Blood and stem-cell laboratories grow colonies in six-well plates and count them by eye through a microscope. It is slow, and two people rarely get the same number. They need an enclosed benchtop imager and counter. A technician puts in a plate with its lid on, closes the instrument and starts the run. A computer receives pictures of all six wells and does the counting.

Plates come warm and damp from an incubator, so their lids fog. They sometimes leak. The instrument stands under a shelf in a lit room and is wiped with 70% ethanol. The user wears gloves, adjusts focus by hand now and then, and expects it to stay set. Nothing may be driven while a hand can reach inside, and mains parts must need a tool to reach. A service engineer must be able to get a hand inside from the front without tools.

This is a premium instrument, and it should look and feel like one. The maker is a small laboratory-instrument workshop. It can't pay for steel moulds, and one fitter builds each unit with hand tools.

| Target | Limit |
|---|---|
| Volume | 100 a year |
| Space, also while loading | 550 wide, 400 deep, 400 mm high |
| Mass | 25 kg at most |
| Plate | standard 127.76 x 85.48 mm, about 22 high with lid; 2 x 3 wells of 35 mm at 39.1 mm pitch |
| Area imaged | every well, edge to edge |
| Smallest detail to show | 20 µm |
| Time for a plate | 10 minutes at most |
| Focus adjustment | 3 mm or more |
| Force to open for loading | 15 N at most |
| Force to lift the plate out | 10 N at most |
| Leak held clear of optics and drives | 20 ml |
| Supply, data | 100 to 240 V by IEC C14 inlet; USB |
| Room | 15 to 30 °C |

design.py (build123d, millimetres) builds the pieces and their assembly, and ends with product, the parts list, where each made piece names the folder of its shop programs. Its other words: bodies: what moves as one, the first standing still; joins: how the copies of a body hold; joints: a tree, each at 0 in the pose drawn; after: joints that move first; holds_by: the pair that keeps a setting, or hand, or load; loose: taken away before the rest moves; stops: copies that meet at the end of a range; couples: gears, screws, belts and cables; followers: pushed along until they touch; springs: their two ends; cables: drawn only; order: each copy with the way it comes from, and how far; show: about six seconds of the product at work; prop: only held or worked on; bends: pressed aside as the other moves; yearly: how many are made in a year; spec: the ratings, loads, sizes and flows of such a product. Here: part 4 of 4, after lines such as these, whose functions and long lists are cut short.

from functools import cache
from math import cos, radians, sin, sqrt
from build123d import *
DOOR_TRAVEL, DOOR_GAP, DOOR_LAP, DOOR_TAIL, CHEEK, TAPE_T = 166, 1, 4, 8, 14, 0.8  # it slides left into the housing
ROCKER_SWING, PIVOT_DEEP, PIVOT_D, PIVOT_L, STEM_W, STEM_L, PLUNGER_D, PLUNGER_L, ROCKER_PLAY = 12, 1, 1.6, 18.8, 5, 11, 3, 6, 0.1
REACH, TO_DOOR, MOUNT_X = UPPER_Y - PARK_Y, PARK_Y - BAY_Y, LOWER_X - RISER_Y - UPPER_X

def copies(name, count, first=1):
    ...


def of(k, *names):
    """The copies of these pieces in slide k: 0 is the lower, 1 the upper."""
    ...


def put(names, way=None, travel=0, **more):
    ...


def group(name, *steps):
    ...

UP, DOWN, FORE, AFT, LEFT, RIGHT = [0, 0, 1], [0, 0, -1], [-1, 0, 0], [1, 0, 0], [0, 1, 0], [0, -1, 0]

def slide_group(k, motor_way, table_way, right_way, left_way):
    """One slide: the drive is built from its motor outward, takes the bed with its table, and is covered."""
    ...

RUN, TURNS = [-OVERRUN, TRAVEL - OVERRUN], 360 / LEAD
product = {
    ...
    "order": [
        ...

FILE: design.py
        group("cover", put("Mains cover-1"), put(copies("Cover nut", 2), FORE, 10), put("Grommet-1", LEFT, 10)), put("@cover", UP, 320), put(copies("Cover screw", 2), UP, 15), put(copies("Cover screw", 2, 3), AFT, 15),
        put(copies("Pillar", 4), UP, 40), put(copies("Pillar screw", 4), DOWN, 30), put(copies("Rubber mount", 4), UP, 25),
        group("deck", put("Deck-1"), put("Toothed washer-7", UP, 10), put("Earth screw-2", UP, 15),
              put("Column-1", UP, 20), put(copies("Deck screw", 2), DOWN, 25), put(["Focus rail-1", "Focus carriage-1"], AFT, 20), put(copies("Focus rail screw", 2), AFT, 20),
              put("Thrust washer-1", FORE, 20), put("Drag spring-1", FORE, 20), put("Focus shaft-1", FORE, 50), put("Shaft block-1", FORE, 50), put(copies("Deck screw", 2, 3), DOWN, 25), put("Eccentric-1", AFT, 20), put("Hub screw-1", RIGHT, 20),
              put("Camera sled-1", UP, 170), put(copies("Sled screw", 4), AFT, 20), group("camera", put("Camera-1"), put("Lens-1", UP, 20)), put("@camera", DOWN, 120), put(copies("Camera screw", 4), FORE, 20),
              group("dial", put("Dial bracket-1"), put(["Potentiometer-1", "Potentiometer shaft-1"], AFT, 50), put("Dial nut-1", FORE, 30), put("Coupling-1", FORE, 20), put("Coupling screw-5", UP, 15)),
              put("@dial", UP, 80), put(copies("Bracket screw", 2), UP, 80), put("Knob rod-1", FORE, 160), put("Coupling screw-6", UP, 15),
              put("Return spring-1", UP, 30), put("Stop plate-1", UP, 20), put(copies("Stop plate screw", 2) + ["Stop screw-1"], UP, 35),
              slide_group(0, RIGHT, LEFT, FORE, AFT), put("@slide 1", UP, 100), put(copies("Bed screw", 4), DOWN, 25),
              put("Connector block-1", UP, 50), put(copies("Connector screw", 4), UP, 50), put("Stage socket-1", LEFT, 15), put(of(0, "Stage plug", "Plug gland"), LEFT, 15),
              put("Stage bar-1", UP, 40), put("Bar screw-1", UP, 35), put("Riser-1", UP, 40),
              slide_group(1, AFT, FORE, RIGHT, LEFT), put("@slide 2", UP, 60), put(copies("Stack screw", 4), DOWN, 70),
              put("Socket cover-1", UP, 20), put(copies("Socket cover screw", 4), UP, 15), put("Stage socket-2", UP, 15), put(of(1, "Stage plug", "Plug gland"), UP, 15), put(copies("Riser", 2, 2), UP, 40),
              put("Carrier-1", UP, 50), put("Nest glass-1", UP, 30), put(copies("Carrier screw", 4), UP, 50), put(copies("Nest spring", 2), UP, 40), put(copies("Spring screw", 2), UP, 40),
              group("light", put("Light stand-1"), put("Heat break-1", FORE, 10), put("Spreader-1", FORE, 20), put(copies("Spreader screw", 2), FORE, 25), put(["Heater-1", "Cut-out-1"], UP, 40), put("Tie mount-5", AFT, 10),
                    group("arm", put("Light arm-1"), put("Ring board-1", DOWN, 10), put(copies("Ring screw", 2), DOWN, 15)), put("@arm", UP, 20), put(copies("Arm screw", 2), UP, 25)),
              put("@light", UP, 150), put(copies("Deck screw", 2, 5), DOWN, 90), put("Plate-1", UP, 90), put("Plate lid-1", UP, 70)),
        put("@deck", UP, 290), put(copies("Deck nut", 4), UP, 12),
        *[step for k, way in ((1, LEFT), (2, RIGHT)) for step in (group(f"side {k}", put(f"Side panel-{k}"), put(f"Weld stud-{k}", way, 10), put(f"Toothed washer-{k + 2}", way, 15), put(f"Earth nut-{k + 2}", way, 15)),
                                                                  put(f"@side {k}", UP, 330))],
        put(copies("Post", 2), UP, 330), put("Tie mount-3", FORE, 10),
        group("hood", put(copies("Lug insert", 5, 4) + copies("Tie insert", 2)), put("Top-1", UP, 30), put("Door magnet-1", LEFT, 10), put("Door switch-1", RIGHT, 25),
              group("guide", put("Cross member-1"), put(copies("Tie mount", 2), AFT, 10), put(["Door rail-1", "Door carriage-1"], FORE, 15), put(copies("Door rail screw", 4), FORE, 15, aside={"Door carriage-1": [0, DOOR_TRAVEL / 2, 0]})),
              put("@guide", DOWN, 30), put(copies("Lug washer", 2, 7), DOWN, 10), put(copies("Top screw", 2, 4), DOWN, 20),
              group("door", put("Door-1"), put(copies("Door magnet", 2, 2), RIGHT, 10)), put("@door", path=[[0, 1, 0], [-170, 0, 0]]), put(copies("Door washer", 4), FORE, 10), put(copies("Door screw", 4), FORE, 15),
              group("front", put(copies("Lug insert", 3)), put("Front-1", UP, 30), put("Glide tape-1", AFT, 15), put(copies("Hatch magnet", 4) + ["Hatch switch-1"], FORE, 35), put("Switch plate-1", FORE, 20),
                    put(["Power switch-1", "Rocker-1", "Plunger-1", "Plunger spring-1", "Contact blade-1"], FORE, 40), put(copies("Lamp", 2), FORE, 40)),
              put("@front", path=[[0, 0, -0.5], [-80, 0, 0]]), put(copies("Lug washer", 3, 4), DOWN, 10), put(copies("Top screw", 3), DOWN, 20)),
        put("@hood", path=[[0, 0, 6], [-400, 0, 0]]), put(copies("Lug washer", 3), DOWN, 10), put(copies("Lug screw", 3), DOWN, 30),
        *[step for k in (1, 2) for step in (group(f"tie {k}", put(f"Tie rod-{k}"), put(f"Tie nut-{k}", DOWN, 20), put(f"Tie washer-{k}", UP, 330)), put(f"@tie {k}", DOWN, 340))],
        put(copies("Foot", 4), DOWN, 20), put(copies("Foot screw", 4), DOWN, 25), put(copies("Pad", 4), DOWN, 10),
        group("wheel", put("Wheel-1"), put("Hub screw-2", UP, 45)), put("@wheel", FORE, 70), group("knob", put("Knob-1"), put("Rod screw-1", UP, 10)), put("@knob", FORE, 50),
        group("hatch", put("Hatch-1"), put(copies("Hatch magnet", 6, 5), AFT, 10)), put("@hatch", FORE, 20),
    ],
    "show": [{"move": {"power": ROCKER_SWING}, "seconds": 0.3}, {"move": {"y screw": TURNS * TO_DOOR}, "seconds": 0.4}, {"move": {"door": DOOR_TRAVEL}, "seconds": 0.9}, {"move": {"plate": 110}, "seconds": 0.6},
             {"move": {"plate": 0}, "seconds": 0.6}, {"move": {"door": 0}, "seconds": 0.8}, {"light": True, "seconds": 0.2}, {"move": {"x screw": TURNS * 96, "y screw": TURNS * 18}, "seconds": 1},
             {"move": {"focus": 180, "brightness": 90}, "seconds": 0.8}, {"move": {"y screw": TURNS * 96}, "seconds": 0.8}],
}
